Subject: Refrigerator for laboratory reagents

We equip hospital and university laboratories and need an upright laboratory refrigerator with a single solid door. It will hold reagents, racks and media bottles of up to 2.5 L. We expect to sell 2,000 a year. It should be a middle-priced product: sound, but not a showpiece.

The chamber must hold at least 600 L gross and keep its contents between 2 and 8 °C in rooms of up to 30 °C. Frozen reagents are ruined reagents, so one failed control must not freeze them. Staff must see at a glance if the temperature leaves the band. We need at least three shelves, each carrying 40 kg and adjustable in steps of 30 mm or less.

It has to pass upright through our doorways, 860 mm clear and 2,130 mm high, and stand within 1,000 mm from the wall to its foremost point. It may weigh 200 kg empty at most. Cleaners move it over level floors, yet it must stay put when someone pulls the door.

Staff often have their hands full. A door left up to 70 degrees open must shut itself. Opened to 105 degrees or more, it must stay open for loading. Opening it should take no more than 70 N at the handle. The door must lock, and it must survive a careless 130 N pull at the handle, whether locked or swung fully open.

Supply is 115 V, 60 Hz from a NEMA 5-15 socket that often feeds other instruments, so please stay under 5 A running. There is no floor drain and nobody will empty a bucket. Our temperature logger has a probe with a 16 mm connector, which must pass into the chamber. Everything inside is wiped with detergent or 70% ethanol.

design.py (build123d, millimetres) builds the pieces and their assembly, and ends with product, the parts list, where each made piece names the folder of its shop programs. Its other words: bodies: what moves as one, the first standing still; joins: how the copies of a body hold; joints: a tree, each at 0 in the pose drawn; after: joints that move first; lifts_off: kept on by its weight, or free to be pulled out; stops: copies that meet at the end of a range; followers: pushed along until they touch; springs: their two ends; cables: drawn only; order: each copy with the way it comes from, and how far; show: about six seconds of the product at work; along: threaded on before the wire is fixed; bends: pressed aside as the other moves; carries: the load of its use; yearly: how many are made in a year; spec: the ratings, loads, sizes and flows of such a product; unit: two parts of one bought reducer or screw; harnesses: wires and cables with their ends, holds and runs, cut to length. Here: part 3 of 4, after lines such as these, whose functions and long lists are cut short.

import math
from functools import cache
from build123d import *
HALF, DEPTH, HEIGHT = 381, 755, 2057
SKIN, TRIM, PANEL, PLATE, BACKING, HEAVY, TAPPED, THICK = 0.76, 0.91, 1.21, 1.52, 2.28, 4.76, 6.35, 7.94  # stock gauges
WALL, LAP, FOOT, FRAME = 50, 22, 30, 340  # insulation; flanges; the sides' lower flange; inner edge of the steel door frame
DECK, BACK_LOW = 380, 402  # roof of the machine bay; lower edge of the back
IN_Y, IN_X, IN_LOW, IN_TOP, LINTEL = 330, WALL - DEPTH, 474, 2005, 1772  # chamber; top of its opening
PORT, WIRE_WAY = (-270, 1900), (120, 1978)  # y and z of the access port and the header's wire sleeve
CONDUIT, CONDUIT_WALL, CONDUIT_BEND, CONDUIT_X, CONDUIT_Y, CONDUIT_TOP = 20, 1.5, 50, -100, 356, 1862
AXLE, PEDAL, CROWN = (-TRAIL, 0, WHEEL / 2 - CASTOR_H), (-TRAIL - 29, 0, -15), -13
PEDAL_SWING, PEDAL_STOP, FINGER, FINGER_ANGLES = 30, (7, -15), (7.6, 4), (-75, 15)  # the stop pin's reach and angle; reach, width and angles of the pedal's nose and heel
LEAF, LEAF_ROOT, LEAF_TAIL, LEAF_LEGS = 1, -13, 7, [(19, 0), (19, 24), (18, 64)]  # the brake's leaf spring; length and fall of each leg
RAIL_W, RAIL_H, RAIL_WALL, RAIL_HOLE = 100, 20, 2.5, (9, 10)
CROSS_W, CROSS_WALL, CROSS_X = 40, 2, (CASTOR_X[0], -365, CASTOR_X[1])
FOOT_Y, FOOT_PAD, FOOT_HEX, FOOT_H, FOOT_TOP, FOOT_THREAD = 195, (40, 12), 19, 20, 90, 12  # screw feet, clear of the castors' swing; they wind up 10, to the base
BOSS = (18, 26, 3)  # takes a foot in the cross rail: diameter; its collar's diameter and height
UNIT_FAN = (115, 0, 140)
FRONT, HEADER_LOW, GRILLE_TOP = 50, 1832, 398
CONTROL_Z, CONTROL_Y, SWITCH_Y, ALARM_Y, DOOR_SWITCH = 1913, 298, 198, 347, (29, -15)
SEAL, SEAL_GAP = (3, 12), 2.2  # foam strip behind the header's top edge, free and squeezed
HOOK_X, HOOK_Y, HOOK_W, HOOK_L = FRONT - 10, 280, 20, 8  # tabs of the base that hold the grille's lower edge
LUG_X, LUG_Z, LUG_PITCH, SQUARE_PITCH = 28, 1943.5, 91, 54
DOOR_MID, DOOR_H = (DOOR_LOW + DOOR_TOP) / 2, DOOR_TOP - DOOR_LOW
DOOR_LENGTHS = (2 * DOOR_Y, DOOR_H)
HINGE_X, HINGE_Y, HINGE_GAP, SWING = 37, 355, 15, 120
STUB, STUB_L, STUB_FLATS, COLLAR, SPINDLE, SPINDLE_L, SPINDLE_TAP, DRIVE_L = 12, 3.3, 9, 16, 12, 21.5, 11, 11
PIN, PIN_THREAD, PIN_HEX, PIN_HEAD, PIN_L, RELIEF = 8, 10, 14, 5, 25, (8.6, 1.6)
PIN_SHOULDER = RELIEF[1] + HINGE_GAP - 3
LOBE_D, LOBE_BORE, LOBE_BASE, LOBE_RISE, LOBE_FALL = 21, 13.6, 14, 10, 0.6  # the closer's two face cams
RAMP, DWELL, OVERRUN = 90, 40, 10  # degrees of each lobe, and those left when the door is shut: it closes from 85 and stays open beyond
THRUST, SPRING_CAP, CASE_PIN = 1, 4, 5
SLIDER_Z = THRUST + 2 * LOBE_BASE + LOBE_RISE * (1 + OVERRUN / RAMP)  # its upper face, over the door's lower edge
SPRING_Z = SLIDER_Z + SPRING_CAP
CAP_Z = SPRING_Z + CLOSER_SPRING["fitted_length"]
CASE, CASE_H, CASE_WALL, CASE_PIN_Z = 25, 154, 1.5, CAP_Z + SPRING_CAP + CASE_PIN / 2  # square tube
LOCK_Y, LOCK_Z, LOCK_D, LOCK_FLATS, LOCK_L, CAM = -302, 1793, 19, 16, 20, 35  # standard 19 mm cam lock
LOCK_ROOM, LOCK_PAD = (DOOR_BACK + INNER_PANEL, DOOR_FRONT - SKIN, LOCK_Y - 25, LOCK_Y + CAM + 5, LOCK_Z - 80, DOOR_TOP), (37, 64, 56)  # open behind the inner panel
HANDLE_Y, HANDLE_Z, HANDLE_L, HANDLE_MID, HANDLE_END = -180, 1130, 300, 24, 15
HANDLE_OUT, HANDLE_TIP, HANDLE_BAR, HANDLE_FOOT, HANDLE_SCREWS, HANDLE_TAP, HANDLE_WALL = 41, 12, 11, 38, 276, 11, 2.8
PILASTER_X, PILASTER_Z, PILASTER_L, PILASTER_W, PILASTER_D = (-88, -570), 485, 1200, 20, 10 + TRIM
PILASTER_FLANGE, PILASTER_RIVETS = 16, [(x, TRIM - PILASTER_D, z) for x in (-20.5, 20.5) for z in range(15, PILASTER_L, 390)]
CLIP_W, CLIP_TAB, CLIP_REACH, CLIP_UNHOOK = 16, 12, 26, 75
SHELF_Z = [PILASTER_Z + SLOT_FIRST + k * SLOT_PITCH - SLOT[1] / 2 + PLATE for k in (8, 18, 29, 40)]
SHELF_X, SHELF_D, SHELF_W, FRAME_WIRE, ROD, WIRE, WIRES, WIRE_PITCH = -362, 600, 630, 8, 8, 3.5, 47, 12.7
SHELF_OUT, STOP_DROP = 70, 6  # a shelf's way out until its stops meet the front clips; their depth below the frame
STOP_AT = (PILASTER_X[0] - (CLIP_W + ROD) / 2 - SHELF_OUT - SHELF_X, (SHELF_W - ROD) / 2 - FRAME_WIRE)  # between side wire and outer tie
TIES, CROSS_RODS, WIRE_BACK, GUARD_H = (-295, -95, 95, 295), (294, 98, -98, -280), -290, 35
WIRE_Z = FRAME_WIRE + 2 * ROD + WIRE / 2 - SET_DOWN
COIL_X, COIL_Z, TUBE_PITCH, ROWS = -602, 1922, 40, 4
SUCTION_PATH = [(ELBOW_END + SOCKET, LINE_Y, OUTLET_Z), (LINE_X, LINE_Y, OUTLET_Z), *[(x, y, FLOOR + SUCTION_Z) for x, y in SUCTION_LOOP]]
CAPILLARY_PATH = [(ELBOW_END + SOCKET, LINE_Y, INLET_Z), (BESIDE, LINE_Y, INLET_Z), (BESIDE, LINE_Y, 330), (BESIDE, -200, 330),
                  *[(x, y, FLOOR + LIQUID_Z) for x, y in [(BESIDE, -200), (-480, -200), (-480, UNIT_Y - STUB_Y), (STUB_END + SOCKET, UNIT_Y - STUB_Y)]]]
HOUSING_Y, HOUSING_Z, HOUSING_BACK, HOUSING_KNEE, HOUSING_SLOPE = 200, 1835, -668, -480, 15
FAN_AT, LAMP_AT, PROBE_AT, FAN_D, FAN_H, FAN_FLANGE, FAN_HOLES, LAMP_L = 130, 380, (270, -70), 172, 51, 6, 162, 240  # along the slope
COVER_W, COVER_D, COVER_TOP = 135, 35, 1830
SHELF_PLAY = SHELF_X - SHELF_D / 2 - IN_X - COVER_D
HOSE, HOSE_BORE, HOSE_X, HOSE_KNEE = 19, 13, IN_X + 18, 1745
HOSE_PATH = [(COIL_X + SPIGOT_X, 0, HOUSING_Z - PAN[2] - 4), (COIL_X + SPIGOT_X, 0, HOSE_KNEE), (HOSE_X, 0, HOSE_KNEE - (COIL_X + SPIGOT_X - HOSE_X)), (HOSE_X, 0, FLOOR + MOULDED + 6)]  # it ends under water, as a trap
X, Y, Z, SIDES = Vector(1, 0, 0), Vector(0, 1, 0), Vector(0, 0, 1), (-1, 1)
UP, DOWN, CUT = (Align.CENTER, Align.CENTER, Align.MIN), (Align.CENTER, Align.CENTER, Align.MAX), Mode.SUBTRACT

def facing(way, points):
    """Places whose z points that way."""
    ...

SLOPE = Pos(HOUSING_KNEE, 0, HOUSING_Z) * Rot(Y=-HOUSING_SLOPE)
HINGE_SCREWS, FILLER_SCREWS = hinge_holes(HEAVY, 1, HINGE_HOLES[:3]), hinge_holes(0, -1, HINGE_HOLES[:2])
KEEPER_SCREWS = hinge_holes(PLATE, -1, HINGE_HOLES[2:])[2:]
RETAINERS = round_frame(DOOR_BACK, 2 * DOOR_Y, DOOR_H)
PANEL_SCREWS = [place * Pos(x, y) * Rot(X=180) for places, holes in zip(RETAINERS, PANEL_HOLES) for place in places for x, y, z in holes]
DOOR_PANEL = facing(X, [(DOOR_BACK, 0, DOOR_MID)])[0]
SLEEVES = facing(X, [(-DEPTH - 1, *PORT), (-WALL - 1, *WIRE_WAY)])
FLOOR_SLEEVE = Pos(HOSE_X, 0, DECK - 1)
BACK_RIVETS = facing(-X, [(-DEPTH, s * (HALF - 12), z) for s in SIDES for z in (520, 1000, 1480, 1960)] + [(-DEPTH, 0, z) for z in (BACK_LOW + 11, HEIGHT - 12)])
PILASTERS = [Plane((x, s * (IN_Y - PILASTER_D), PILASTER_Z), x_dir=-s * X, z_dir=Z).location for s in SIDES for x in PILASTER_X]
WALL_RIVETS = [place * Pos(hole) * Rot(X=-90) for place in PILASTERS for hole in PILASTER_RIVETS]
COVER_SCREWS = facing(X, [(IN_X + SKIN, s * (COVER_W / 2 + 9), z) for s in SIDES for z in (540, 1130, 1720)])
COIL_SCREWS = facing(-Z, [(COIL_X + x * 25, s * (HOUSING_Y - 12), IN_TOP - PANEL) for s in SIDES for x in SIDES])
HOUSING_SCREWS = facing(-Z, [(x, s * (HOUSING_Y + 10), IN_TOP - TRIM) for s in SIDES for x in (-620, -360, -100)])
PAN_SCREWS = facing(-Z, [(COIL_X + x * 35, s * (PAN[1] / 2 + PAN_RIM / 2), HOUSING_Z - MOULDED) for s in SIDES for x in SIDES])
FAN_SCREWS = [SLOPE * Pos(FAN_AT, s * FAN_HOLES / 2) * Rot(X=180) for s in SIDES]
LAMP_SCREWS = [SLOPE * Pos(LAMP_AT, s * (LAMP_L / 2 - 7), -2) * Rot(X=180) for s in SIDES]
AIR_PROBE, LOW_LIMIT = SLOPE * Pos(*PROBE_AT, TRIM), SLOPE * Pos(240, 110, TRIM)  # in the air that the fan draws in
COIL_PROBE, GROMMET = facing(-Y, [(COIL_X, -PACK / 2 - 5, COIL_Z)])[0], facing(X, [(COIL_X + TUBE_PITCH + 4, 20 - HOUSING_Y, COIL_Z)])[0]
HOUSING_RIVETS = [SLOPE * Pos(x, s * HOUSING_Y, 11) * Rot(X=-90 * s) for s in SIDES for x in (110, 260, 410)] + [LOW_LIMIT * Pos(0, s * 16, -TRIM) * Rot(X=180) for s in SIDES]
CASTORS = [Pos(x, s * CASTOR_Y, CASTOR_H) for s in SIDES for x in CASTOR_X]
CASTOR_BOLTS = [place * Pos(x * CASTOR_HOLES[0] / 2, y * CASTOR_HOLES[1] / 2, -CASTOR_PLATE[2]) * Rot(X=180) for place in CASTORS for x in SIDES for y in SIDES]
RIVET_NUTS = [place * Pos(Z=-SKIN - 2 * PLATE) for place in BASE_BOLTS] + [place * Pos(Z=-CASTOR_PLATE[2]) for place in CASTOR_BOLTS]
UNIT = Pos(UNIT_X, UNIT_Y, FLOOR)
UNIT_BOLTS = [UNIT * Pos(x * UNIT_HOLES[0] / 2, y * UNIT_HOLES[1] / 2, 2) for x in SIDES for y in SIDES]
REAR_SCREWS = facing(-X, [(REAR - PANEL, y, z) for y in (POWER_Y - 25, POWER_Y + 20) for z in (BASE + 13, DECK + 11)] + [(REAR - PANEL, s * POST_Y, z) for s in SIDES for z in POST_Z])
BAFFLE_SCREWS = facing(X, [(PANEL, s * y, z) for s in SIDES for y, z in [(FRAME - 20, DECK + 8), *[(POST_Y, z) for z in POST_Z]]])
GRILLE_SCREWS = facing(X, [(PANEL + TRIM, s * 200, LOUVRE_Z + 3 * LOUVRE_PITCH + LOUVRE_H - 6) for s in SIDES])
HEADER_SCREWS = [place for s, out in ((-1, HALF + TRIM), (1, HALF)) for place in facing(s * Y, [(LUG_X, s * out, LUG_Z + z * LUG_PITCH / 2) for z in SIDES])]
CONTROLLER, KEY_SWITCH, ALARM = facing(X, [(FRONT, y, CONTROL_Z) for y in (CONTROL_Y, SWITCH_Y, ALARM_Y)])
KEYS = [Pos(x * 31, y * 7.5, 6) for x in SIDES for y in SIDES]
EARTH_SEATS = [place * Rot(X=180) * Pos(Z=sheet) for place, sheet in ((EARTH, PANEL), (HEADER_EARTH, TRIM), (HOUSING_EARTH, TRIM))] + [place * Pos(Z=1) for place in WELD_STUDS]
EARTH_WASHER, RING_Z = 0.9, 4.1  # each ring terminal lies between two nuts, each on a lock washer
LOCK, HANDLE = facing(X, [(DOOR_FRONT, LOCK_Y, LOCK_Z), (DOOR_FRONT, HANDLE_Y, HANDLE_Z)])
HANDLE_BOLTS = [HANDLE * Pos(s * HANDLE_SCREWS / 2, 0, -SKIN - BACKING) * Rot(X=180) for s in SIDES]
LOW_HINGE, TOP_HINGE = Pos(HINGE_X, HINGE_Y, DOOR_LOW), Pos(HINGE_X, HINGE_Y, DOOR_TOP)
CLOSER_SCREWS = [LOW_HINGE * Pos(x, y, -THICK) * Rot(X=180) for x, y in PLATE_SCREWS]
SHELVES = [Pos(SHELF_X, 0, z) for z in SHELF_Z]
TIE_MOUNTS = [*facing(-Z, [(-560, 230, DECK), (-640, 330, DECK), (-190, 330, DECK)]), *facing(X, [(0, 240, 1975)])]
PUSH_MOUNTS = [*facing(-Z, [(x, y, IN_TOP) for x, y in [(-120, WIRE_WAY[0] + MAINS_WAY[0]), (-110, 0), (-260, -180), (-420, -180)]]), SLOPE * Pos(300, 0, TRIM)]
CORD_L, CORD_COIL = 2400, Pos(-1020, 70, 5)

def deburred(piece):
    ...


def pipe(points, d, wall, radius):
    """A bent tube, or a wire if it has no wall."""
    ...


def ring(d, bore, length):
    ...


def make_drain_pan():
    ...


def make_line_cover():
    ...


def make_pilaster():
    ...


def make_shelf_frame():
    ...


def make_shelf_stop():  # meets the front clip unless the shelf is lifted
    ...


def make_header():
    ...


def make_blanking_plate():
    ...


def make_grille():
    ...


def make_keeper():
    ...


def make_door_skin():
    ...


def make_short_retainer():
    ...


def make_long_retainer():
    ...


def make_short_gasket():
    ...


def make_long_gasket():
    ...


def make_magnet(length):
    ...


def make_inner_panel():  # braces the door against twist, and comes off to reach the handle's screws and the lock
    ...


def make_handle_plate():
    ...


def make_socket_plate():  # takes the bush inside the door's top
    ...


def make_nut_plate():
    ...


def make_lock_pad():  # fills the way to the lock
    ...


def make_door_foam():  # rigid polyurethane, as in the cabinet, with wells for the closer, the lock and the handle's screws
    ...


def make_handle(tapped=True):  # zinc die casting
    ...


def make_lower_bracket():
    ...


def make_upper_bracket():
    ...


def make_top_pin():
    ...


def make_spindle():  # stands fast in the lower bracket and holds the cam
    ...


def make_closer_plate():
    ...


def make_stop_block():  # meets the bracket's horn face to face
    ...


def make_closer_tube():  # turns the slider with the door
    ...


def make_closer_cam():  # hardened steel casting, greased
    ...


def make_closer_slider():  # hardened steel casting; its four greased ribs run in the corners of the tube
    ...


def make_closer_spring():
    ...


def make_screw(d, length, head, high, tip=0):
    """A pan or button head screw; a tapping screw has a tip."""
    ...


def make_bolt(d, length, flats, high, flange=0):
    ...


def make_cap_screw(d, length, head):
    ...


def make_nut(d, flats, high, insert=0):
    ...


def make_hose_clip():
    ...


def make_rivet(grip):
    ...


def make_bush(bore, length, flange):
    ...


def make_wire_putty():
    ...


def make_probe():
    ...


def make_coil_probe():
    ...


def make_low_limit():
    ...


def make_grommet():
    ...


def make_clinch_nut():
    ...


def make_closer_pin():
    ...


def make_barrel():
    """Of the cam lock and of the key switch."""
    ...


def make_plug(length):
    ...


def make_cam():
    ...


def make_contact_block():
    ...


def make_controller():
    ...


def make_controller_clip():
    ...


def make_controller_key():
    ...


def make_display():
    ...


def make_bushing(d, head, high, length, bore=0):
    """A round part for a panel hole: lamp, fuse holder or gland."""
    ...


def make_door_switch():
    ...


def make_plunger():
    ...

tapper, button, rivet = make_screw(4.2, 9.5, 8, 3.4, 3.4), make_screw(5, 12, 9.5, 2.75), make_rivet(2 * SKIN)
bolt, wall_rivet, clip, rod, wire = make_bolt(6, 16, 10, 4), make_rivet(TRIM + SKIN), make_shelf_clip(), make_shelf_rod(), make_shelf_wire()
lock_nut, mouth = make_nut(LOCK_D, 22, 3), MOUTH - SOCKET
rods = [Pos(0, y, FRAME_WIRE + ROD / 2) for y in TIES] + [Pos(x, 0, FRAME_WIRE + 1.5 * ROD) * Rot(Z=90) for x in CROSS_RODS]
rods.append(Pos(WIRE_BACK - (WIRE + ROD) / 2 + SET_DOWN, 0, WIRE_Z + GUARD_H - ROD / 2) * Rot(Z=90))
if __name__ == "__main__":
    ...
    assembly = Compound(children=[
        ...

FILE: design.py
        AIR_PROBE * make_probe(),  # Probe-1
        COIL_PROBE * make_coil_probe(),  # Coil probe-1
        GROMMET * make_grommet(),  # Probe grommet-1
        LOW_LIMIT * make_low_limit(),  # Low-limit thermostat-1
        *[place * make_rivet(2 * TRIM + 0.1) for place in HOUSING_RIVETS],  # Housing rivet
        Pos(COIL_X, 0, HOUSING_Z) * make_drain_pan(),  # Drain pan-1
        *[place * tapper for place in PAN_SCREWS],  # Pan screw
        Location() * pipe(HOSE_PATH, HOSE, (HOSE - HOSE_BORE) / 2, 45),  # Drain hose-1
        Pos(HOSE_PATH[0]) * Pos(Z=-8) * make_hose_clip(),  # Hose clip-1
        FLOOR_SLEEVE * Pos(Z=-8) * ring(30, HOSE, 8),  # Hose putty-1
        SLEEVES[1] * Pos(Z=16) * make_wire_putty(),  # Wire putty-1
        Location() * make_line_cover(),  # Line cover-1
        *[place * tapper for place in COVER_SCREWS],  # Cover screw
        *[place * make_pilaster() for place in PILASTERS],  # Pilaster
        *[place * wall_rivet for place in WALL_RIVETS],  # Pilaster rivet
        *[place * Pos(Z=z - PILASTER_Z) * clip for z in SHELF_Z for place in PILASTERS],  # Shelf clip
        *[shelf * make_shelf_frame() for shelf in SHELVES],  # Shelf frame
        *[shelf * place * rod for shelf in SHELVES for place in rods],  # Shelf rod
        *[shelf * Pos(0, (k - (WIRES - 1) / 2) * WIRE_PITCH, WIRE_Z) * wire for shelf in SHELVES for k in range(WIRES)],  # Shelf wire
        *[shelf * Pos(STOP_AT[0], s * STOP_AT[1], -STOP_DROP) * make_shelf_stop() for shelf in SHELVES for s in SIDES],  # Shelf stop
        Location() * deburred(make_header()),  # Header-1
        Pos(SEAL[0] / 2, 0, HEIGHT - 2) * Box(SEAL[0], 2 * (HALF - TRIM), SEAL[1], align=DOWN),  # Header seal-1
        facing(-Y, [(LUG_X, -HALF, LUG_Z)])[0] * make_blanking_plate(),  # Blanking plate-1
        *[place * tapper for place in HEADER_SCREWS],  # Header screw
        CONTROLLER * make_controller(),  # Controller-1
        CONTROLLER * Pos(Z=-TRIM) * make_controller_clip(),  # Controller clip-1
        CONTROLLER * make_display(),  # Controller display-1
        *[CONTROLLER * place * make_controller_key() for place in KEYS],  # Controller key
        KEY_SWITCH * make_barrel(),  # Key switch barrel-1
        KEY_SWITCH * make_plug(LOCK_L - 0.2),  # Key switch plug-1
        KEY_SWITCH * make_contact_block(),  # Key switch contacts-1
        KEY_SWITCH * Pos(Z=-TRIM - 3) * lock_nut,  # Key switch nut-1
        ALARM * make_bushing(10, 13, 8, 22),  # Alarm lamp-1
        ALARM * Pos(Z=-TRIM - 2) * make_nut(10, 13, 2),  # Alarm nut-1
        Pos(*DOOR_SWITCH, HEADER_LOW) * make_door_switch(),  # Door switch-1
        Pos(*DOOR_SWITCH, HEADER_LOW) * make_plunger(),  # Switch plunger-1
        Location() * deburred(make_grille()),  # Grille-1
        *[place * make_screw(4, 10, 8, 3.1) for place in GRILLE_SCREWS],  # Grille screw
        *[place * Rot(X=180) * Pos(Z=TRIM + PANEL) * make_clinch_nut() for place in GRILLE_SCREWS],  # Grille nut
        Location() * make_keeper(),  # Keeper-1
        *[place * button for place in HINGE_SCREWS + KEEPER_SCREWS + FILLER_SCREWS],  # Frame screw
        LOW_HINGE * Pos(Z=-HINGE_GAP) * make_lower_bracket(),  # Lower bracket-1
        TOP_HINGE * Pos(Z=HINGE_GAP) * make_upper_bracket(),  # Upper bracket-1
        TOP_HINGE * Pos(Z=HINGE_GAP) * ring(18, 10.5, RELIEF[1]),  # Pin washer-1
        TOP_HINGE * Pos(Z=HINGE_GAP + RELIEF[1]) * make_top_pin(),  # Top pin-1
        TOP_HINGE * Pos(Z=HINGE_GAP - HEAVY - 5) * make_nut(PIN_THREAD, 16, 5),  # Pin nut-1
        LOW_HINGE * Pos(Z=HEAVY - HINGE_GAP) * make_spindle(),  # Spindle-1
        LOW_HINGE * Pos(Z=-HINGE_GAP - 2) * ring(15, 5.3, 2),  # Spindle washer-1
        LOW_HINGE * Pos(Z=-HINGE_GAP - 2) * Rot(X=180) * make_bolt(5, 10, 8, 5.4, 11.8),  # Spindle bolt-1
        LOW_HINGE * ring(20, SPINDLE + 0.2, THRUST),  # Thrust washer-1
        LOW_HINGE * Pos(Z=THRUST) * make_closer_cam(),  # Closer cam-1
        LOW_HINGE * Pos(Z=SLIDER_Z) * Rot(X=180) * make_closer_slider(),  # Closer slider-1
        LOW_HINGE * Pos(Z=SPRING_Z) * make_closer_spring(),  # Closer spring-1
        *[LOW_HINGE * Pos(Z=z) * ring(21, 8.4, SPRING_CAP) for z in (SLIDER_Z, CAP_Z)],  # Spring cap
        LOW_HINGE * Pos(0, CASE / 2 + 1.5, CASE_PIN_Z) * Rot(X=-90) * make_closer_pin(),  # Closer pin-1
        LOW_HINGE * make_stop_block(),  # Stop block-1
        LOW_HINGE * make_closer_plate(),  # Closer plate-1
        *[place * make_cap_screw(8, 20, 13) for place in CLOSER_SCREWS],  # Closer screw
        LOW_HINGE * Pos(Z=-THICK) * Rot(X=180) * make_bush(SPINDLE, 7, 20),  # Lower bush-1
        TOP_HINGE * make_bush(PIN, 10, 15),  # Upper bush-1
        LOW_HINGE * make_closer_tube(),  # Closer tube-1
        LOW_HINGE * Pos(Z=SKIN) * make_nut_plate(),  # Nut plate-1
        TOP_HINGE * Pos(Z=-SKIN) * make_socket_plate(),  # Socket plate-1
        Location() * deburred(make_door_skin()),  # Door skin-1
        Location() * make_door_foam(),  # Door foam-1
        DOOR_PANEL * make_inner_panel(),  # Inner panel-1
        *[place * make_screw(2.9, 9.5, 5.5, 2.4, 2.3) for place in PANEL_SCREWS],  # Panel screw
        *[place * make_short_retainer() for place in RETAINERS[0]],  # Short retainer
        *[place * make_long_retainer() for place in RETAINERS[1]],  # Long retainer
        *[place * make_short_gasket() for place in RETAINERS[0]],  # Short gasket
        *[place * make_long_gasket() for place in RETAINERS[1]],  # Long gasket
        *[place * make_magnet(DOOR_LENGTHS[0]) for place in RETAINERS[0]],  # Short magnet

        *[place * make_magnet(DOOR_LENGTHS[1]) for place in RETAINERS[1]],  # Long magnet
        HANDLE * make_handle(),  # Handle-1
        HANDLE * Pos(Z=-SKIN) * make_handle_plate(),  # Handle plate-1
        *[place * button for place in HANDLE_BOLTS],  # Handle screw
        LOCK * make_barrel(),  # Lock barrel-1
        LOCK * make_plug(LOCK_L + 0.2),  # Lock plug-1
        LOCK * Pos(Z=-LOCK_L - 0.2) * make_cam(),  # Lock cam-1
        LOCK * Pos(Z=-SKIN - 3) * lock_nut,  # Lock nut-1
        Pos(sum(LOCK_ROOM[:2]) / 2, sum(LOCK_ROOM[2:4]) / 2, LOCK_ROOM[4]) * make_lock_pad(),  # Lock pad-1
    ])


def each(name, count):
    return [f"{name}-{k + 1}" for k in range(count if isinstance(count, int) else len(count))]


def made(material, finish, *names, **more):
    return {name: {"folder": name.lower().replace(" ", "_"), "material": material, "finish": finish, **more} for name in names}


def standard(size, *names, **more):
    return {name: {"bought": size, **more} for name in names}


def bought(unit, *parts, **more):
    """The parts of one unit: name, material, finish, grams and perhaps a thread."""
    return {name: {"bought": unit, "material": material, "finish": finish, "grams": grams, **({"threads": threads} if threads else {}), **more} for name, material, finish, grams, *threads in parts}


def thread(male, d, pitch, start, end):
    return {"male": male, "d": d, "pitch": pitch, "from": [0, 0, start], "to": [0, 0, end]}


def at(place, *offset):
    return [round(v, 3) for v in (place * Pos(*offset)).position]


def toward(place, way=Z):
    return [round(v, 4) for v in (place * Pos(way)).position - place.position]


def put(names, way=None, travel=40, **more):
    return {"put": [names] if isinstance(names, str) else names, **({"from": list(way), "travel": travel} if way else {}), **more}


def group(name, *steps):
    return {"group": name, "steps": list(steps)}


def drive(name, places, *onward):
    """Steps that bring fasteners in along their axes, inside the cabinet after these moves."""
    ways = {}
    for copy, place in zip(each(name, places), places):
        ways.setdefault(tuple(toward(place)), []).append(copy)
    return [put(names, path=[[25 * v for v in way], *onward]) for way, names in ways.items()]


def frame_steps(kind):
    return [put(each(f"Long {kind}", 2), -X), put(f"Short {kind}-1", -Z), put(f"Short {kind}-2", Z)]


def join(kind, firsts, seconds):
    return [[a, b, kind] for a in firsts for b in seconds]


def end(copy, by, place, offset, out, pitch=None, row=X):
    return {"on": copy, "by": by, "at": at(place, *offset), "out": toward(place, out), **({"row": toward(place, row), "pitch": pitch} if pitch else {})}


def tie(k, along=X, name="Tie mount", places=TIE_MOUNTS):
    return {"tie": f"{name}-{k + 1}", "at": at(places[k], 0, 0, 9.5), "along": list(along)}


def push_tie(k, along=X):
    return tie(k, along, "Push mount", PUSH_MOUNTS)


def earth(copy, k, out):
    return end(copy, "ring M4", EARTH_SEATS[k], (0, 0, RING_Z), out) | {"row": toward(EARTH_SEATS[k])}


def inline(by, place, out, mate):
    return {"by": by, "at": list(place), "out": list(out), "row": [1, 0, 0], "mates": mate, "after": "@fan housing", "fitted_in_place": True}


def through_wall(way):
    return [[x, WIRE_WAY[0] + way[0], WIRE_WAY[1]] for x in range(0, -WALL - 1, -10)]


def act(name, joint, grip, place, by, curve):
    return {"act": name, "joint": joint, "from": curve[0][0], "to": curve[-1][0], "grip": grip, "at": place, "hold": "Base-1", "by": by, "curve": curve, "source": "worked"}


def hinge(name, on, place, axis, **more):
    return {"name": name, "type": "hinge", "on": on, "moves": name, "at": at(place), "axis": list(axis), **more}


WHITE, CREAM, GREY = "#eceef2 paint", "#e9e4d2 paint", "#8a8d90 plastic"
SIDE_WALLS, LINER_WALLS = ["Left side-1", "Right side-1"], ["Left liner-1", "Right liner-1"]
BREAKER_FRAME, RETAINER_FRAME, GASKET_FRAME = [each(f"Short {kind}", 2) + each(f"Long {kind}", 2) for kind in ("breaker", "retainer", "gasket")]
CASTOR_UNIT = "low swivel castor with brake, 63 x 28 nylon, plate 77 x 67, 135 kg, pedal 50 N"
UNIT_PARTS = ["Condenser-1", "Condenser fan-1", "Compressor-1", "Unit pipes-1"]
RODS = len(TIES) + len(CROSS_RODS) + 1
RACKS = [(f"Shelf frame-{k + 1}", each("Shelf rod", RODS * (k + 1))[-RODS:], each("Shelf wire", WIRES * (k + 1))[-WIRES:], each("Shelf clip", 4 * (k + 1))[-4:]) for k in range(len(SHELVES))]
HAIRPINS, RETURNS, ELBOWS = each("Hairpin", ROWS), each("Return bend", ROWS - 1), each("Elbow", 2)
DOOR_INSERTS = ["Handle plate-1", "Socket plate-1", "Nut plate-1"]
DOOR = ["Door skin-1", "Door foam-1", "Inner panel-1", *each("Panel screw", PANEL_SCREWS), *RETAINER_FRAME, *GASKET_FRAME, *each("Short magnet", 2), *each("Long magnet", 2), *DOOR_INSERTS,
        "Handle-1", *each("Handle screw", 2), "Lock barrel-1", "Lock nut-1", "Lock pad-1", "Upper bush-1",
        "Closer plate-1", "Closer tube-1", "Stop block-1", *each("Closer screw", 2), "Lower bush-1", "Thrust washer-1", "Spring cap-2", "Closer pin-1"]
EARTH_STACKS = [[f"Earth {part}-{2 * k + n}" for n in (1, 2) for part in ("washer", "nut")] for k in range(len(EARTH_SEATS))]
CLIP_PIVOTS = [place * Pos(0, PLATE - TRIM, z - PILASTER_Z + PLATE) for z in SHELF_Z for place in PILASTERS]
BELOW, OUT = [0, 0, -300], [DEPTH, 0, 0]
THROUGH_CONDUIT = [[CONDUIT_X, CONDUIT_Y, z] for z in range(DECK - 20, CONDUIT_TOP - CONDUIT_BEND, 60)]
THROUGH_CONDUIT += [at(Pos(CONDUIT_X + CONDUIT_BEND, CONDUIT_Y, CONDUIT_TOP - CONDUIT_BEND) * Rot(Y=turn), -CONDUIT_BEND, 0) for turn in (0, 22.5, 45, 67.5, 90)] + [[x, CONDUIT_Y, CONDUIT_TOP] for x in (-20, 10)]
CORD = [at(CORD_COIL * Rot(Z=turn), 0, 230 - 170 * turn / 810) for turn in range(0, 810, 30)]
HOUSING_PLUG, LAMP_PLUG, PROBE_PLUG = (-200, 40, 1982), (-150, 20, 1972), (-150, -100, 1980)
CLOSERS = ["Closer spring-1", ["Closer slider-1", "Closer cam-1"], *each("Short magnet", 2), *each("Long magnet", 2), ["Lower bush-1", "Spindle-1"]]

product = {
    "name": "Laboratory refrigerator, 25 cu ft, one solid door",
    "yearly": 2000,
    "pieces": {
        **made("steel DC01", WHITE, "Left side", "Right side", "Top", "Deck", "Bay frame", "Header lug", "Liner", "Left liner", "Right liner", "Fan housing", "Line cover", "Header", "Blanking plate", "Grille"),
        **made("galvanised steel DX51D", "zinc steel", "Back", "Base", "Baffle", "Rear guard", "Power panel", "Handle plate", "Socket plate", "Controller box"),
        **made("mild steel S235", "zinc steel", "Tapping plate", "Sill angle", "Nut plate"),
        **made("mild steel S235", "#5f666e paint", "Base rail", "Cross rail"),
        **made("mild steel S235", "#5f666e paint", "Foot boss", threads=[thread(False, FOOT_THREAD, 1.75, -BOSS[2], RAIL_H)]),
        **made("mild steel S235", CREAM, "Shelf frame", "Shelf rod", "Shelf wire", "Shelf stop"),
        **made("stainless steel 304", "stainless steel", "Door skin", "Pilaster", "Shelf clip", "Keeper", "Lower bracket", "Closer plate", "Closer tube", "Stop block"),
        **made("stainless steel 304", "stainless steel", "Upper bracket", threads=[thread(False, PIN_THREAD, 1, -HEAVY, 0)]),
        **made("stainless steel 303", "stainless steel", "Top pin", threads=[thread(True, PIN_THREAD, 1, -PIN_SHOULDER, -RELIEF[1])]),
        **made("stainless steel 303", "stainless steel", "Spindle"),
        **made("spring steel", "blackened steel", "Closer spring"),
        **made("zinc", "nickel", "Handle"),
        **made("alloy steel 42CrMo4", "blackened steel", "Closer cam", "Closer slider"),
        **made("aluminium 3003-H14", "aluminium", "Fin pack", "Left end plate", "Right end plate"),
        **made("copper", "copper", "Hairpin", "Return bend", "Elbow", "Suction line", "Capillary", "Hot gas loop"),
        **made("brass C360", "brass", "Nipple"),
        **made("PVC", "white plastic", "Short breaker", "Long breaker", "Short retainer", "Long retainer", "Wall sleeve", "Floor sleeve", "Conduit"),
        **made("ABS", "white plastic", "Inner panel", "Drain pan"),
        **made("PP", "black plastic", "Condensate tray"),
        **made("TPE", GREY, "Short gasket", "Long gasket"),
        **made("foam", "#e6d9a2 plastic", "Cabinet foam", "Door foam", "Lock pad"),
        **standard("TAPPING 4.2x9.5", "Baffle screw", "Rear screw", "Header screw"),
        **standard("TAPPING 4.2x9.5 A2", "Coil screw", "Housing screw", "Lamp screw", "Pan screw", "Cover screw", finish="stainless steel"),
        **standard("TAPPING 2.9x9.5 A2", "Panel screw", finish="stainless steel"),
        **standard("ISO7045 M4x10", "Grille screw"), **standard("CLINCH M4", "Grille nut"),
        **standard("ISO7045 M3x8", "Strip screw"), **standard("ISO4032 M3", "Strip nut"),
        **standard("ISO10511 M4", "Fan nut", finish="stainless steel"),
        **standard("ISO7380 M5x12", "Frame screw", "Handle screw"),
        **standard("ISO4762 M8x20", "Closer screw"), **standard("ISO4035 M10x1", "Pin nut"),
        **standard("ISO4017 M6x16", "Base bolt", "Castor bolt"),  # these and all hinge screws go in with thread locker
        **standard("ISO4017 M8x16", "Unit bolt"), **standard("ISO7040 M8", "Unit nut"),
        **standard("ISO7045 M4x16 A2", "Earth stud", "Fan screw", finish="stainless steel"), **standard("ISO4032 M4", "Earth nut", finish="stainless steel"),
        **bought("weld stud M4 x 12, ISO 13918 PT, steel 4.8, copper plated", ("Earth weld stud", "mild steel S235", "copper plated steel", 1, thread(True, 4, 0.7, 2, 12))),
        **bought("spring lock washer M4, DIN 127 B, 4.1 x 7.6 x 0.9, A2", ("Earth washer", "stainless steel 304", "stainless steel", 0.2)),
        **bought("hex flange bolt M5 x 10, class 8.8, zinc plated, DIN 6921", ("Spindle bolt", "steel, class 8.8", "zinc steel", 4.2, thread(True, 5, 0.8, -1.6, -10))),
        **bought("washer 10.5 x 18 x 1.6", ("Pin washer", "stainless steel 304", "stainless steel", 2.1)),
        **bought("heavy washer 5.3 x 15 x 2, DIN 7349", ("Spindle washer", "stainless steel 304", "stainless steel", 2.4)),
        **bought("blind rivet 3.2 x 6, dome, steel, grip 1.5 to 3.5", ("Back rivet", "steel", "zinc steel", 0.8), set=True),
        **bought("blind rivet 3.2 x 6, dome, stainless, grip 1.5 to 3.5", ("Pilaster rivet", "stainless steel 304", "stainless steel", 0.8), ("Housing rivet", "stainless steel 304", "stainless steel", 0.8), set=True),
        **bought("blind rivet nut M6, reduced head, sheet 0.5-3, steel", ("Rivet nut", "steel", "zinc steel", 3.4, thread(False, 6, 1, -5.2, -11.7)), set=True),
        **bought("heavy washer 8.4 x 21 x 4, DIN 7349", ("Spring cap", "steel", "zinc steel", 9)),
        **bought("slotted spring pin ISO 8752 5 x 28, heavy duty, 17.54 kN", ("Closer pin", "spring steel", "oiled spring steel", 2.6)),
        **bought("composite thrust washer 12 x 20 x 1", ("Thrust washer", "mild steel strip with sintered bronze and PTFE lining", "tin-plated steel", 1.5)),
        **bought("flanged composite bush 12 x 14 x 7, flange 20", ("Lower bush", "mild steel strip with sintered bronze and PTFE lining", "tin-plated steel", 3.4)),
        **bought("flanged plain bush 8 x 10 x 10, flange 15, plastic", ("Upper bush", "acetal (POM)", "white plastic", 0.6)),
        **bought(CASTOR_UNIT, ("Castor plate", "steel", "zinc steel", 150), ("Castor fork", "steel", "zinc steel", 200),
                 ("Castor wheel", "PA6", "black plastic", 100), ("Castor pedal", "steel", "zinc steel", 45)),
        **bought(CASTOR_UNIT, ("Castor leaf spring", "spring steel", "blackened steel", 14), flexible=True),
        **bought("levelling foot M12 x 70, rubber pad 40, hexagon 19", ("Screw foot", "steel", "zinc steel", 110, thread(True, FOOT_THREAD, 1.75, FOOT_H, FOOT_TOP))),
        **bought("air-cooled condensing unit, R290, 60 Hz, 115 V 295 W, cooling 550 W, with drier, overload protector and hot gas sockets", ("Condenser", "steel", "zinc steel", 6350), ("Condenser fan", "aluminium", "aluminium", 120),
                 ("Compressor", "steel", "black paint", 9000), ("Unit pipes", "copper", "copper", 530)),
        **bought("axial fan 172 x 150 x 51, 60 Hz, 115 V 25 W, IP55, with leads, thermally protected", ("Fan frame", "aluminium", "black paint", 650), ("Fan rotor", "PBT-GF30", "black plastic", 200)),
        **bought("LED chamber lamp 115 V 5 W, IP65", ("Chamber lamp", "PC", "white plastic", 90)),
        **bought("NTC probe 10 k, IP67, in a push-in holder", ("Probe", "PA6", "black plastic", 6)),
        **bought("NTC probe 10 k, IP67, sheath 6 x 40", ("Coil probe", "stainless steel 304", "stainless steel", 6)),
        **bought("sealed disc thermostat with leads, opens on cooling to 1 C, closes at 5 C, 125 V 10 A", ("Low-limit thermostat", "PBT-GF30 V0", "white plastic", 10)),
        **bought("rubber grommet for an 8 mm hole, 8 x 5, 1.2 mm panel", ("Probe grommet", "rubber EPDM", "black rubber", 0.5), flexible=True),
        **bought("refrigeration controller 115 V 3 W, relays 16 A and 5 A, two probes, buzzer", ("Controller", "PC-ABS V0", "black plastic", 95), ("Controller clip", "PC-ABS V0", "black plastic", 5),
                 ("Controller display", "PC", "#3a1010 plastic", 0.7), ("Controller key", "PC-ABS V0", "dark grey plastic", 0.5)),
        **bought("key switch 19 mm, on-off, 125 V 10 A", ("Key switch barrel", "zinc", "chrome", 20, thread(True, LOCK_D, 1, 0, -LOCK_L)), ("Key switch plug", "zinc", "chrome", 15),
                 ("Key switch contacts", "PA6 V0", "black plastic", 4), ("Key switch nut", "steel", "nickel", 3, thread(False, LOCK_D, 1, 0, 3))),
        **bought("wafer cam lock, barrel 19 x 20, quarter turn, straight cam 35", ("Lock barrel", "zinc", "chrome", 20, thread(True, LOCK_D, 1, 0, -LOCK_L)), ("Lock plug", "zinc", "chrome", 17), ("Lock cam", "steel", "zinc steel", 11),
                 ("Lock nut", "steel", "nickel", 3, thread(False, LOCK_D, 1, 0, 3))),
        **bought("indicator lamp 10 mm, red, 115 V 0.3 W", ("Alarm lamp", "PC", "#c0281e plastic", 4, thread(True, 10, 0.75, 0, -10)), ("Alarm nut", "PA6", "black plastic", 0.3, thread(False, 10, 0.75, 0, 2))),
        **bought("snap-in door switch, normally closed, 125 V 5 A", ("Door switch", "PA6 V0", "dark grey plastic", 9), ("Switch plunger", "PA6 V0", "dark grey plastic", 2)),
        **bought("panel fuse holder with fuse 5 x 20, 8 A slow, 250 V", ("Fuse holder", "PA6 V0", "black plastic", 7, thread(True, 12, 1, 0, -10)), ("Fuse nut", "PA6", "black plastic", 0.5, thread(False, 12, 1, 0, 3))),
        **bought("nylon cord gland M16 x 1.5 with lock nut, for cord 8.4", ("Cord gland", "PA6", "black plastic", 7, thread(True, 16, 1.5, 0, -8)), ("Gland nut", "PA6", "black plastic", 1.5, thread(False, 16, 1.5, 0, 5))),
        **bought("screw terminal strip, 4 ways at 10 mm, 300 V 20 A", ("Terminal strip", "PA6", "white plastic", 15)),
        **bought("moulded plug NEMA 5-15P, 125 V 13 A", ("Mains plug", "PVC", "black plastic", 35)),
        **bought("self-adhesive cable tie mount 28 x 28", ("Tie mount", "PA6", "white plastic", 1.7)),
        **bought("push-in cable tie mount for a 6.2 mm hole", ("Push mount", "PA6", "white plastic", 0.7)),
        **bought("blanking plug for a 20 mm bore", ("Port plug", "rubber EPDM", "black rubber", 9)),
        **bought("blanking plug for an 18 mm hole", ("Foam plug", "rubber EPDM", "black rubber", 2.5)),
        **bought("self-adhesive closed-cell EPDM foam strip 12 x 3", ("Header seal", "foam", "grey rubber", 4)),
        **bought("drain hose 13 x 19", ("Drain hose", "rubber EPDM", "dark grey rubber", 290), flexible=True),
        **bought("worm-drive hose clip 16-25 x 9, stainless", ("Hose clip", "stainless steel 304", "stainless steel", 12)),
        **bought("non-setting sealing putty", ("Hose putty", "rubber", "grey rubber", 6), ("Wire putty", "rubber", "grey rubber", 7), ("Line putty", "rubber", "grey rubber", 16)),
        **bought("pipe insulation 10 x 9", ("Line insulation", "foam", "black rubber", 25)),
        **bought("slit pipe insulation for 3/8 inch tube, wall 9, self-sealing", ("Coil insulation", "foam", "black rubber", 2), flexible=True),
        **bought("flexible magnet strip 9 x 3, 0.7 m", ("Short magnet", "ferrite", "dark grey rubber", 70)),
        **bought("flexible magnet strip 9 x 3, 1.34 m", ("Long magnet", "ferrite", "dark grey rubber", 130)),
    },
    "bodies": {
        "cabinet": [], "door": DOOR, "slider": ["Closer slider-1", "Spring cap-1"], "lock": ["Lock plug-1", "Lock cam-1"], "power": ["Key switch plug-1"], "set key": ["Controller key-1"], "plunger": ["Switch plunger-1"],
        "fan": ["Fan rotor-1"], "condenser fan": ["Condenser fan-1"],
        **{f"shelf {k + 1}": [frame, *rods, *wires, *each("Shelf stop", 2 * k + 2)[-2:]] for k, (frame, rods, wires, clips) in enumerate(RACKS)},
        **{f"{part} {k + 1}": [f"Castor {part}-{k + 1}"] for k in range(len(CASTORS)) for part in ("fork", "wheel", "pedal", "leaf spring")},
    },
    "joins": [
        # Shell, liner, base frame and shelves are welded before they are coated
        *join("weld", SIDE_WALLS, ["Top-1", "Deck-1"]), *join("weld", LINER_WALLS, ["Liner-1"]),
        *[[lug, wall, "weld"] for lug, wall in zip(each("Header lug", 2), SIDE_WALLS)], *join("weld", each("Base rail", 2), each("Cross rail", CROSS_X)), *join("weld", each("Foot boss", 2), ["Cross rail-1"]),
        *[[frame, wall, "weld"] for frame, wall in zip(each("Bay frame", 2), SIDE_WALLS)], ["Earth weld stud-1", "Bay frame-2", "weld"], ["Liner-1", "Earth weld stud-2", "weld"],
        *[[plate, wall, "glue"] for plate, wall in zip(each("Tapping plate", 2), SIDE_WALLS[::-1])], ["Sill angle-1", "Deck-1", "glue"], ["Controller box-1", "Top-1", "glue"],  # taped on, then bedded in the foam
        # The wires are welded at every rod that they cross, and the ends of each frame are butted; only the outer crossings are listed
        *[pair for frame, rods, wires, clips in RACKS for pair in join("weld", [frame], rods[:4]) + join("weld", rods[:4], rods[4:8]) + join("weld", wires, [rods[4], rods[-1]])],
        *[[f"Shelf stop-{k + 1}", f"Shelf frame-{k // 2 + 1}", "weld"] for k in range(2 * len(SHELVES))],
        # The foam rises between the skins and bonds to them; blind rivets and rivet nuts are pulled, not peened
        *join("overmould", ["Cabinet foam-1"], [*SIDE_WALLS, "Top-1", "Deck-1", "Back-1", "Liner-1", *LINER_WALLS, *BREAKER_FRAME, *each("Wall sleeve", 2), "Floor sleeve-1", "Conduit-1", *each("Tapping plate", 2),
                                                "Sill angle-1", "Controller box-1"]),
        *[[nut, f"Base rail-{1 + (place.position.Y > 0)}", "stake"] for nut, place in zip(each("Rivet nut", RIVET_NUTS), RIVET_NUTS)],
        *join("stake", each("Back rivet", BACK_RIVETS), ["Back-1"]),
        *[[rivet, f"Pilaster-{k // len(PILASTER_RIVETS) + 1}", "stake"] for k, rivet in enumerate(each("Pilaster rivet", WALL_RIVETS))],
        *[[clip, f"Pilaster-{k % len(PILASTERS) + 1}", "rests"] for k, clip in enumerate(each("Shelf clip", CLIP_PIVOTS))],
        *join("stake", each("Housing rivet", HOUSING_RIVETS), ["Fan housing-1"]), *join("press", each("Grille nut", 2), ["Baffle-1"]),
        ["Port plug-1", "Wall sleeve-1", "press"], *join("press", each("Foam plug", 2), ["Back-1"]), ["Condensate tray-1", "Base-1", "rests"], ["Header seal-1", "Top-1", "glue"],
        *[[mount, panel, "glue"] for mount, panel in zip(each("Tie mount", TIE_MOUNTS), 3 * ["Deck-1"] + ["Top-1"])],
        *[[mount, panel, "snap"] for mount, panel in zip(each("Push mount", PUSH_MOUNTS), 4 * ["Liner-1"] + ["Fan housing-1"])],
        *join("press", HAIRPINS, ["Fin pack-1", "Left end plate-1", "Right end plate-1"]),
        *[[bend, hairpin, "solder"] for k, bend in enumerate(RETURNS) for hairpin in HAIRPINS[k:k + 2]],
        *[[a, b, "solder"] for line in ((HAIRPINS[0], ELBOWS[0], "Nipple-1", "Capillary-1", "Unit pipes-1", "Suction line-1", ELBOWS[1], HAIRPINS[-1]), ("Capillary-1", "Suction line-1")) for a, b in zip(line, line[1:])],
        ["Hot gas loop-1", "Unit pipes-1", "solder"], ["Line insulation-1", "Suction line-1", "glue"], *join("glue", each("Coil insulation", 2), ["Liner-1"]),
        ["Drain hose-1", "Drain pan-1", "press"], ["Hose clip-1", "Drain hose-1", "clamp"],
        ["Hose putty-1", "Floor sleeve-1", "glue"], ["Wire putty-1", "Wall sleeve-2", "glue"], ["Line putty-1", "Deck-1", "glue"],
        ["Probe-1", "Fan housing-1", "snap"], ["Coil probe-1", "Fin pack-1", "press"], ["Probe grommet-1", "Left end plate-1", "snap"], ["Door switch-1", "Header-1", "snap"],
        # Door; the gasket's corners are heat welded
        *join("overmould", ["Door foam-1"], ["Door skin-1", *RETAINER_FRAME, *DOOR_INSERTS]),
        *join("weld", GASKET_FRAME[:2], GASKET_FRAME[2:]), *[[gasket, retainer, "snap"] for gasket, retainer in zip(GASKET_FRAME, RETAINER_FRAME)],
        ["Lower bush-1", "Closer plate-1", "press"], ["Upper bush-1", "Socket plate-1", "press"], ["Lock pad-1", "Door foam-1", "rests"],
        *join("weld", ["Closer plate-1"], ["Closer tube-1", "Stop block-1"]), ["Closer pin-1", "Closer tube-1", "press"],
    ],
    "joints": [
        hinge("door", "cabinet", LOW_HINGE, Z, range=[0, SWING], holds_by=["Closer slider-1", "Closer cam-1"]),
        {"name": "slider", "type": "slide", "on": "door", "moves": "slider", "at": at(LOW_HINGE, 0, 0, SLIDER_Z), "axis": [0, 0, 1], "range": [0, round(LOBE_RISE * (1 - OVERRUN / RAMP))]},
        hinge("lock", "door", LOCK, X, range=[0, 90], holds_by=["Lock plug-1", "Lock barrel-1"]),
        hinge("power", "cabinet", KEY_SWITCH, -X, range=[0, 90], holds_by=["Key switch plug-1", "Key switch barrel-1"]),
        hinge("fan", "cabinet", SLOPE * Pos(FAN_AT, 0), toward(SLOPE)),
        hinge("condenser fan", "cabinet", UNIT * Pos(UNIT_FAN), X),
        {"name": "set key", "type": "slide", "on": "cabinet", "moves": "set key", "at": at(CONTROLLER * KEYS[0]), "axis": [-1, 0, 0], "range": [0, 0.5]},
        {"name": "plunger", "type": "slide", "on": "cabinet", "moves": "plunger", "at": [*DOOR_SWITCH, HEADER_LOW], "axis": [0, 0, 1], "range": [-5, 0]},
        # A shelf slides on all four clips until its stops meet the front ones; lifted over them, it comes out
        *[{"name": f"shelf {k + 1}", "type": "slide", "on": "cabinet", "moves": f"shelf {k + 1}", "at": at(shelf), "axis": [1, 0, 0], "range": [-SHELF_PLAY, SHELF_OUT],
           "lifts_off": True, "after": {"door": SWING}} for k, shelf in enumerate(SHELVES)],
        *[joint for k, place in enumerate(CASTORS, 1) for joint in (
            hinge(f"fork {k}", "cabinet", place, Z),
            hinge(f"wheel {k}", f"fork {k}", place * Pos(AXLE), Y),
            hinge(f"leaf spring {k}", f"fork {k}", place * Pos(LEAF_ROOT, 0, CROWN), -Y, range=[0, 4], flexes=f"Castor leaf spring-{k}"),
            hinge(f"pedal {k}", f"fork {k}", place * Pos(PEDAL), -Y, range=[0, PEDAL_SWING], holds_by=[f"Castor leaf spring-{k}", f"Castor pedal-{k}"]))],
    ],
    "stops": [{"joint": "door", "at": 0, "between": ["Long gasket-2", "Left side-1"]}, {"joint": "door", "at": SWING, "between": ["Stop block-1", "Lower bracket-1"]},
              *[{"joint": f"shelf {k}", "at": -SHELF_PLAY, "between": [frame, "Line cover-1"]} for k, (frame, *rest) in enumerate(RACKS, 1)],
              *[{"joint": f"shelf {k}", "at": SHELF_OUT, "between": [f"Shelf stop-{2 * k}", rack[3][2]]} for k, rack in enumerate(RACKS, 1)],
              *[{"joint": f"pedal {k + 1}", "at": turn, "between": [f"Castor pedal-{k + 1}", f"Castor fork-{k + 1}"]} for k in range(len(CASTORS)) for turn in (0, PEDAL_SWING)]],
    "bends": [list(pair) for pair in (*zip(GASKET_FRAME, BREAKER_FRAME), *zip(each("Castor leaf spring", CASTORS), each("Castor wheel", CASTORS)))],
    "followers": [{"joint": "plunger", "between": ["Switch plunger-1", "Door skin-1"], "toward": -1}, {"joint": "slider", "between": ["Closer slider-1", "Closer cam-1"], "toward": -1},
                  *[{"joint": f"leaf spring {k + 1}", "between": [f"Castor leaf spring-{k + 1}", f"Castor pedal-{k + 1}"], "toward": -1} for k in range(len(CASTORS))]],
    "springs": [{"copy": "Closer spring-1", "from": ["slider", at(LOW_HINGE, 0, 0, SPRING_Z)], "to": ["door", at(LOW_HINGE, 0, 0, CAP_Z)]}],
    "order": [
        put("Left side-1"), put("Bay frame-1", Y), put(["Top-1", "Deck-1"], Y), put("Sill angle-1", Y, 2 * HALF),
        group("right wall", put("Right side-1"), put("Bay frame-2", -Y), put("Earth weld stud-1", -Y)), put("@right wall", Y),
        put(each("Tapping plate", 2), -X, 20), put(each("Header lug", 2), X),
        group("breakers", *frame_steps("breaker")), put("@breakers", -X, DEPTH + 20), put("Conduit-1", path=[[-3, 0, 0], [0, 0, 50], [0, -100, 0], [-DEPTH - 20, 0, 0]]), put("Controller box-1", -X, DEPTH),
        group("liner", put("Liner-1"), put("Earth weld stud-2", -Z), put("Left liner-1", -Y), put("Right liner-1", Y)), put("@liner", -X, DEPTH + 20),
        group("lines", put("Suction line-1"), put("Capillary-1", -Y, 60), put("Line insulation-1", along="Suction line-1")), put("@lines", -X, 350),
        put("Nipple-1", path=[[30, 0, 0], BELOW, OUT]), put("Line putty-1", along="Suction line-1"),  # putty is kneaded in by hand
        put("Back-1", -X), *drive("Back rivet", BACK_RIVETS),
        put("Wall sleeve-1", -X, 60), put("Wall sleeve-2", X, 60), put("Floor sleeve-1", -Z, 90), put("Cabinet foam-1", in_place="poured"), put(each("Foam plug", 2), -X),
        group("base", put(each("Base rail", 2)), put(each("Cross rail", CROSS_X), Z), put(each("Foot boss", 2), -Z), *drive("Rivet nut", RIVET_NUTS), put("Base-1", Z), put("Condensate tray-1", Z, 60)), put("@base", -Z, 60),
        put(each("Base bolt", 3), path=[[0, 0, 25], [0, 60, 0], OUT]), put(each("Base bolt", 6)[3:], path=[[0, 0, 25], [0, -60, 0], OUT]),
        put([f"Castor {part}-{k + 1}" for k in range(len(CASTORS)) for part in ("plate", "fork", "wheel", "pedal", "leaf spring")], -Z),
        put(each("Castor bolt", CASTOR_BOLTS), path=[[0, 0, -30], [DEPTH + 50, 0, 0]]), put(each("Screw foot", 2), -Z),
        put(UNIT_PARTS, path=[[10, 0, 0], [0, 0, 11], [500, 0, 0]]), *drive("Unit bolt", UNIT_BOLTS, OUT), put(each("Unit nut", UNIT_BOLTS), -Z, 20),
        put("Hot gas loop-1", path=[[-10, 0, 0], [0, 0, 52], [-400, 0, 0]]),
        group("evaporator", put("Fin pack-1"), put("Left end plate-1", -Y), put("Right end plate-1", Y), put(HAIRPINS, -Y, 320), put(RETURNS + ELBOWS, Y)),
        put("@evaporator", path=[[30, 0, 0], BELOW, OUT]), *drive("Coil screw", COIL_SCREWS, BELOW, OUT),
        put(each("Coil insulation", 2), path=[[0, 60, 0], BELOW, OUT]), put("Coil probe-1", path=[[0, -80, 0], BELOW, OUT]), put("Probe grommet-1", path=[[30, 0, 0], BELOW, OUT]),
        *[put(copy, path=[[0, -60, 0], [-DEPTH, 0, 0]]) for copy in EARTH_STACKS[3]], *[put(copy, path=[BELOW, OUT]) for copy in EARTH_STACKS[4]],
        put("Drain hose-1", in_place="threaded"),  # down through the floor first; its upper end is then drawn through the cover
        put("Line cover-1", X, DEPTH, turn={"at": [IN_X + COVER_D, 0, IN_LOW + 2], "axis": [0, 1, 0], "angle": 25}), *drive("Cover screw", COVER_SCREWS),
        put(each("Tie mount", 3), path=[[0, 0, -20], [-DEPTH, 0, 0]]), put(each("Push mount", 4), path=[BELOW, OUT]), put(["Tie mount-4", "Header seal-1"], X, 20),
        group("power panel", put("Power panel-1"), put(["Cord gland-1", "Fuse holder-1", "Earth stud-1", *each("Strip screw", 2)], -X), put(["Gland nut-1", "Fuse nut-1", "Terminal strip-1"], X),
              put(each("Strip nut", 2), X), *[put(copy, X) for copy in EARTH_STACKS[0]]),
        put("@power panel", -X, 60), put("Mains plug-1", Z),
        group("fan housing", put("Fan housing-1"), put(["Fan frame-1", "Fan rotor-1", "Probe-1", "Low-limit thermostat-1", "Push mount-5"], toward(SLOPE)), put("Chamber lamp-1", toward(SLOPE, -Z)), put("Drain pan-1", -Z),
              put("Fan nut-1", -Y), put("Fan nut-2", Y), *drive("Fan screw", FAN_SCREWS), put("Earth stud-3", toward(SLOPE, -Z)), *[put(copy, toward(SLOPE)) for copy in EARTH_STACKS[2]],
              *drive("Housing rivet", HOUSING_RIVETS), *drive("Lamp screw", LAMP_SCREWS), *drive("Pan screw", PAN_SCREWS)),
        put("@fan housing", path=[BELOW, OUT]), *drive("Housing screw", HOUSING_SCREWS, BELOW, OUT),
        put("Hose clip-1", along="Drain hose-1"), put("Port plug-1", -X),
        put("Hose putty-1", along="Drain hose-1"), put("Wire putty-1", X, 60),
        put(each("Pilaster", 2), Y), put(each("Pilaster", 4)[2:], -Y), *drive("Pilaster rivet", WALL_RIVETS),
        put("Rear guard-1", -X), *drive("Rear screw", REAR_SCREWS), group("baffle", put("Baffle-1"), put(each("Grille nut", 2), -X)),
        put("@baffle", path=[[4, 0, 0], [0, 0, 11], [60, 0, 0]]), *drive("Baffle screw", BAFFLE_SCREWS),
        *[put(clip, path=[toward(place, 30 * Y), OUT], turn={"at": at(place), "axis": toward(place, X), "angle": CLIP_UNHOOK}) for clip, place in zip(each("Shelf clip", CLIP_PIVOTS), CLIP_PIVOTS)],
        *[step for k, (frame, rods, wires, clips) in enumerate(RACKS, 1) for step in (
            group(f"shelf {k}", put(frame), put(rods[:4], Z), put(rods[4:8], Z), put(wires, Z), put(rods[-1], -X), put(each("Shelf stop", 2 * k)[-2:], -Z)),
            put(f"@shelf {k}", path=[[0, 0, STOP_DROP + 2], [700, 0, 0]]))],
        put(["Lower bracket-1", "Upper bracket-1", "Keeper-1"], X), *drive("Frame screw", HINGE_SCREWS + KEEPER_SCREWS + FILLER_SCREWS),
        group("retainer", *frame_steps("retainer")),
        group("gasket", *[step for kind, way in (("Long", Z), ("Short", Y)) for k in (1, 2) for step in [group(f"{kind} side {k}", put(f"{kind} gasket-{k}", -X), put(f"{kind} magnet-{k}", way, DOOR_H))]],
              put(["@Long side 1", "@Long side 2"], -X), put("@Short side 1", -Z), put("@Short side 2", Z)),
        group("closer", put("Closer plate-1"), put("Closer tube-1", Z), put("Stop block-1", -Z), put("Lower bush-1", -Z),
              *[put(copy, Z, CASE_H) for copy in ("Thrust washer-1", "Closer cam-1", "Closer slider-1", "Spring cap-1", "Closer spring-1", "Spring cap-2")], put("Closer pin-1", Y), put("Spindle-1", -Z)),
        group("door", put("Door skin-1"), put(DOOR_INSERTS, -X, 60), put("Upper bush-1", Z), put("@retainer", -X), put("Door foam-1", in_place="poured"),  # open-faced, under the fixture's lid
              put(["Handle-1", "Lock barrel-1", "Lock plug-1"], X), put(each("Handle screw", 2), -X, 60),
              *[put(copy, path=[[-off, 0, 0], [0, 0, -50], [-60, 0, 0]]) for copy, off in (("Lock nut-1", LOCK_L + 1), ("Lock cam-1", 2))], put("Lock pad-1", -X),
              put("Inner panel-1", -X), *drive("Panel screw", PANEL_SCREWS), put("@gasket", -X), put("@closer", -Z, CASE_H + 10), *drive("Closer screw", CLOSER_SCREWS)),
        # A spanner on the spindle's stub turns the cam onto its dwell, where it stays; the door is then hung standing open
        put("@door", path=[[0, 0, 3.5], [80, 0, 0]]), put("Pin washer-1", Z), put("Pin nut-1", X), put("Top pin-1", Z), put("Spindle washer-1", -Z, 10), put("Spindle bolt-1", -Z, 12),
        put("Grille-1", path=[[0, 0, -HOOK_L - 1], [60, 0, 0]]), *drive("Grille screw", GRILLE_SCREWS),
        group("header", put("Header-1"), put(["Controller-1", "Controller display-1", *each("Controller key", KEYS)], X),
              put(["Key switch barrel-1", "Key switch plug-1", "Key switch contacts-1", "Alarm lamp-1"], X), put(["Controller clip-1", "Key switch nut-1", "Alarm nut-1"], -X), put(["Door switch-1", "Switch plunger-1"], -Z),
              put("Earth stud-2", Y), *[put(copy, -Y) for copy in EARTH_STACKS[1]]),
        put("@header", X, 80), put("Blanking plate-1", -Y), *drive("Header screw", HEADER_SCREWS),
    ],
    "show": [
        {"move": {"power": 90}, "seconds": 0.4}, {"move": {"door": SWING}, "seconds": 1.4}, {"light": True, "seconds": 0.3},
        {"move": {"shelf 2": SHELF_OUT, "fan": 720, "condenser fan": 720}, "seconds": 1}, {"move": {"shelf 2": 0, "fan": 1440, "condenser fan": 1440}, "seconds": 1},
        {"move": {"door": 0}, "seconds": 1.4}, {"move": {"lock": 90}, "seconds": 0.5},
    ],

    "spec": {
        "grams": 168000,
        "size": [None, 2 * HALF, HEIGHT], "volts": 115, "watts": 330, "range_c": [2, 8], "mates": [],
        "wetted": ["Drain pan-1", "Drain hose-1", "Condensate tray-1"], "meets": ["water", "ethanol"],
        "loads": [{"in": "Hairpin-1", "bar": 15}, {"joint": "door", "newtons": 150}, {"on": "Handle-1", "newtons": 150, "way": [1, 0, 0], "at": at(HANDLE, 0, 0, HANDLE_OUT)}],
        "flows": [{"of": "propane", "bar": 20, "in": list(CAPILLARY_PATH[-1]), "out": list(SUCTION_PATH[-1]), "bore": 0.9},
                  {"of": "water", "bar": 0, "in": [*HOSE_PATH[0][:2], HOSE_PATH[0][2] + 2], "out": [*HOSE_PATH[-1][:2], HOSE_PATH[-1][2] + 5], "bore": 8}],
        "acts": [
            act("set castor brake", "pedal 1", "Castor pedal-1", at(CASTORS[0] * Pos(PEDAL), -33, 0, -2.2), ["Castor leaf spring-1", ["Castor leaf spring-1", "Castor pedal-1"], ["Castor leaf spring-1", "Castor wheel-1"]],
                [[0, 3], [6, 11], [8, 37], [12, 51], [16, 40], [25, 0], [29, -5], [PEDAL_SWING, 30]]),
            act("switch on", "power", "Key switch plug-1", at(KEY_SWITCH, 0, 0, 2.5), ["the switch's detent"], [[0, 40], [45, 150], [60, -30], [90, 100]]),
            act("key press", "set key", "Controller key-1", at(CONTROLLER * KEYS[0], 0, 0, 2), ["the key's snap dome"], [[0, 0.5], [0.3, 3], [0.4, 1.8], [0.5, 4]]),
            {"act": "key into lock", "mate": "key", "hold": "Door skin-1", "at": at(LOCK, 0, 0, 2.5), "by": ["the lock's wafer springs"], "curve": [[0, 0], [3, 3], [14, 3], [16, 6]], "source": "worked"},
            act("unlock", "lock", "Lock plug-1", at(LOCK, 0, 0, 2.5), ["grease in the lock"], [[90, 100], [80, 60], [2, 60], [0, 150]]),
            act("door", "door", "Handle-1", at(HANDLE, 0, HANDLE_MID / 2 - 1, HANDLE_OUT - HANDLE_BAR), [*CLOSERS, "suction"], [[0, 58], [0.3, 20], [1.5, 10], [4, 8.7], [60, 10.1], [100, 1.2], [119, 0.9], [SWING, 10]]),
            act("draw out a shelf", "shelf 2", "Shelf frame-2", at(SHELVES[1], (SHELF_D - FRAME_WIRE) / 2, 0, FRAME_WIRE / 2), [*[["Shelf frame-2", clip] for clip in RACKS[1][3]], "the shelf's weight"], [[0, 18], [5, 15], [SHELF_OUT, 15]]),
            act("let the door close", "door", "Handle-1", at(HANDLE, 0, 0, HANDLE_OUT - HANDLE_BAR / 2), CLOSERS, [[SWING, 5], [119, 2.9], [100, 2.6], [86, 0], [60, -4.2], [4, -3.5], [1, -6], [0, -54]]),
            act("lock", "lock", "Lock plug-1", at(LOCK, 0, 0, 2.5), ["grease in the lock"], [[0, 100], [10, 60], [88, 60], [90, 150]])]},
    "carries": [{"on": [frame, *rods[4:8]], "newtons": 441} for frame, rods, wires, clips in RACKS],
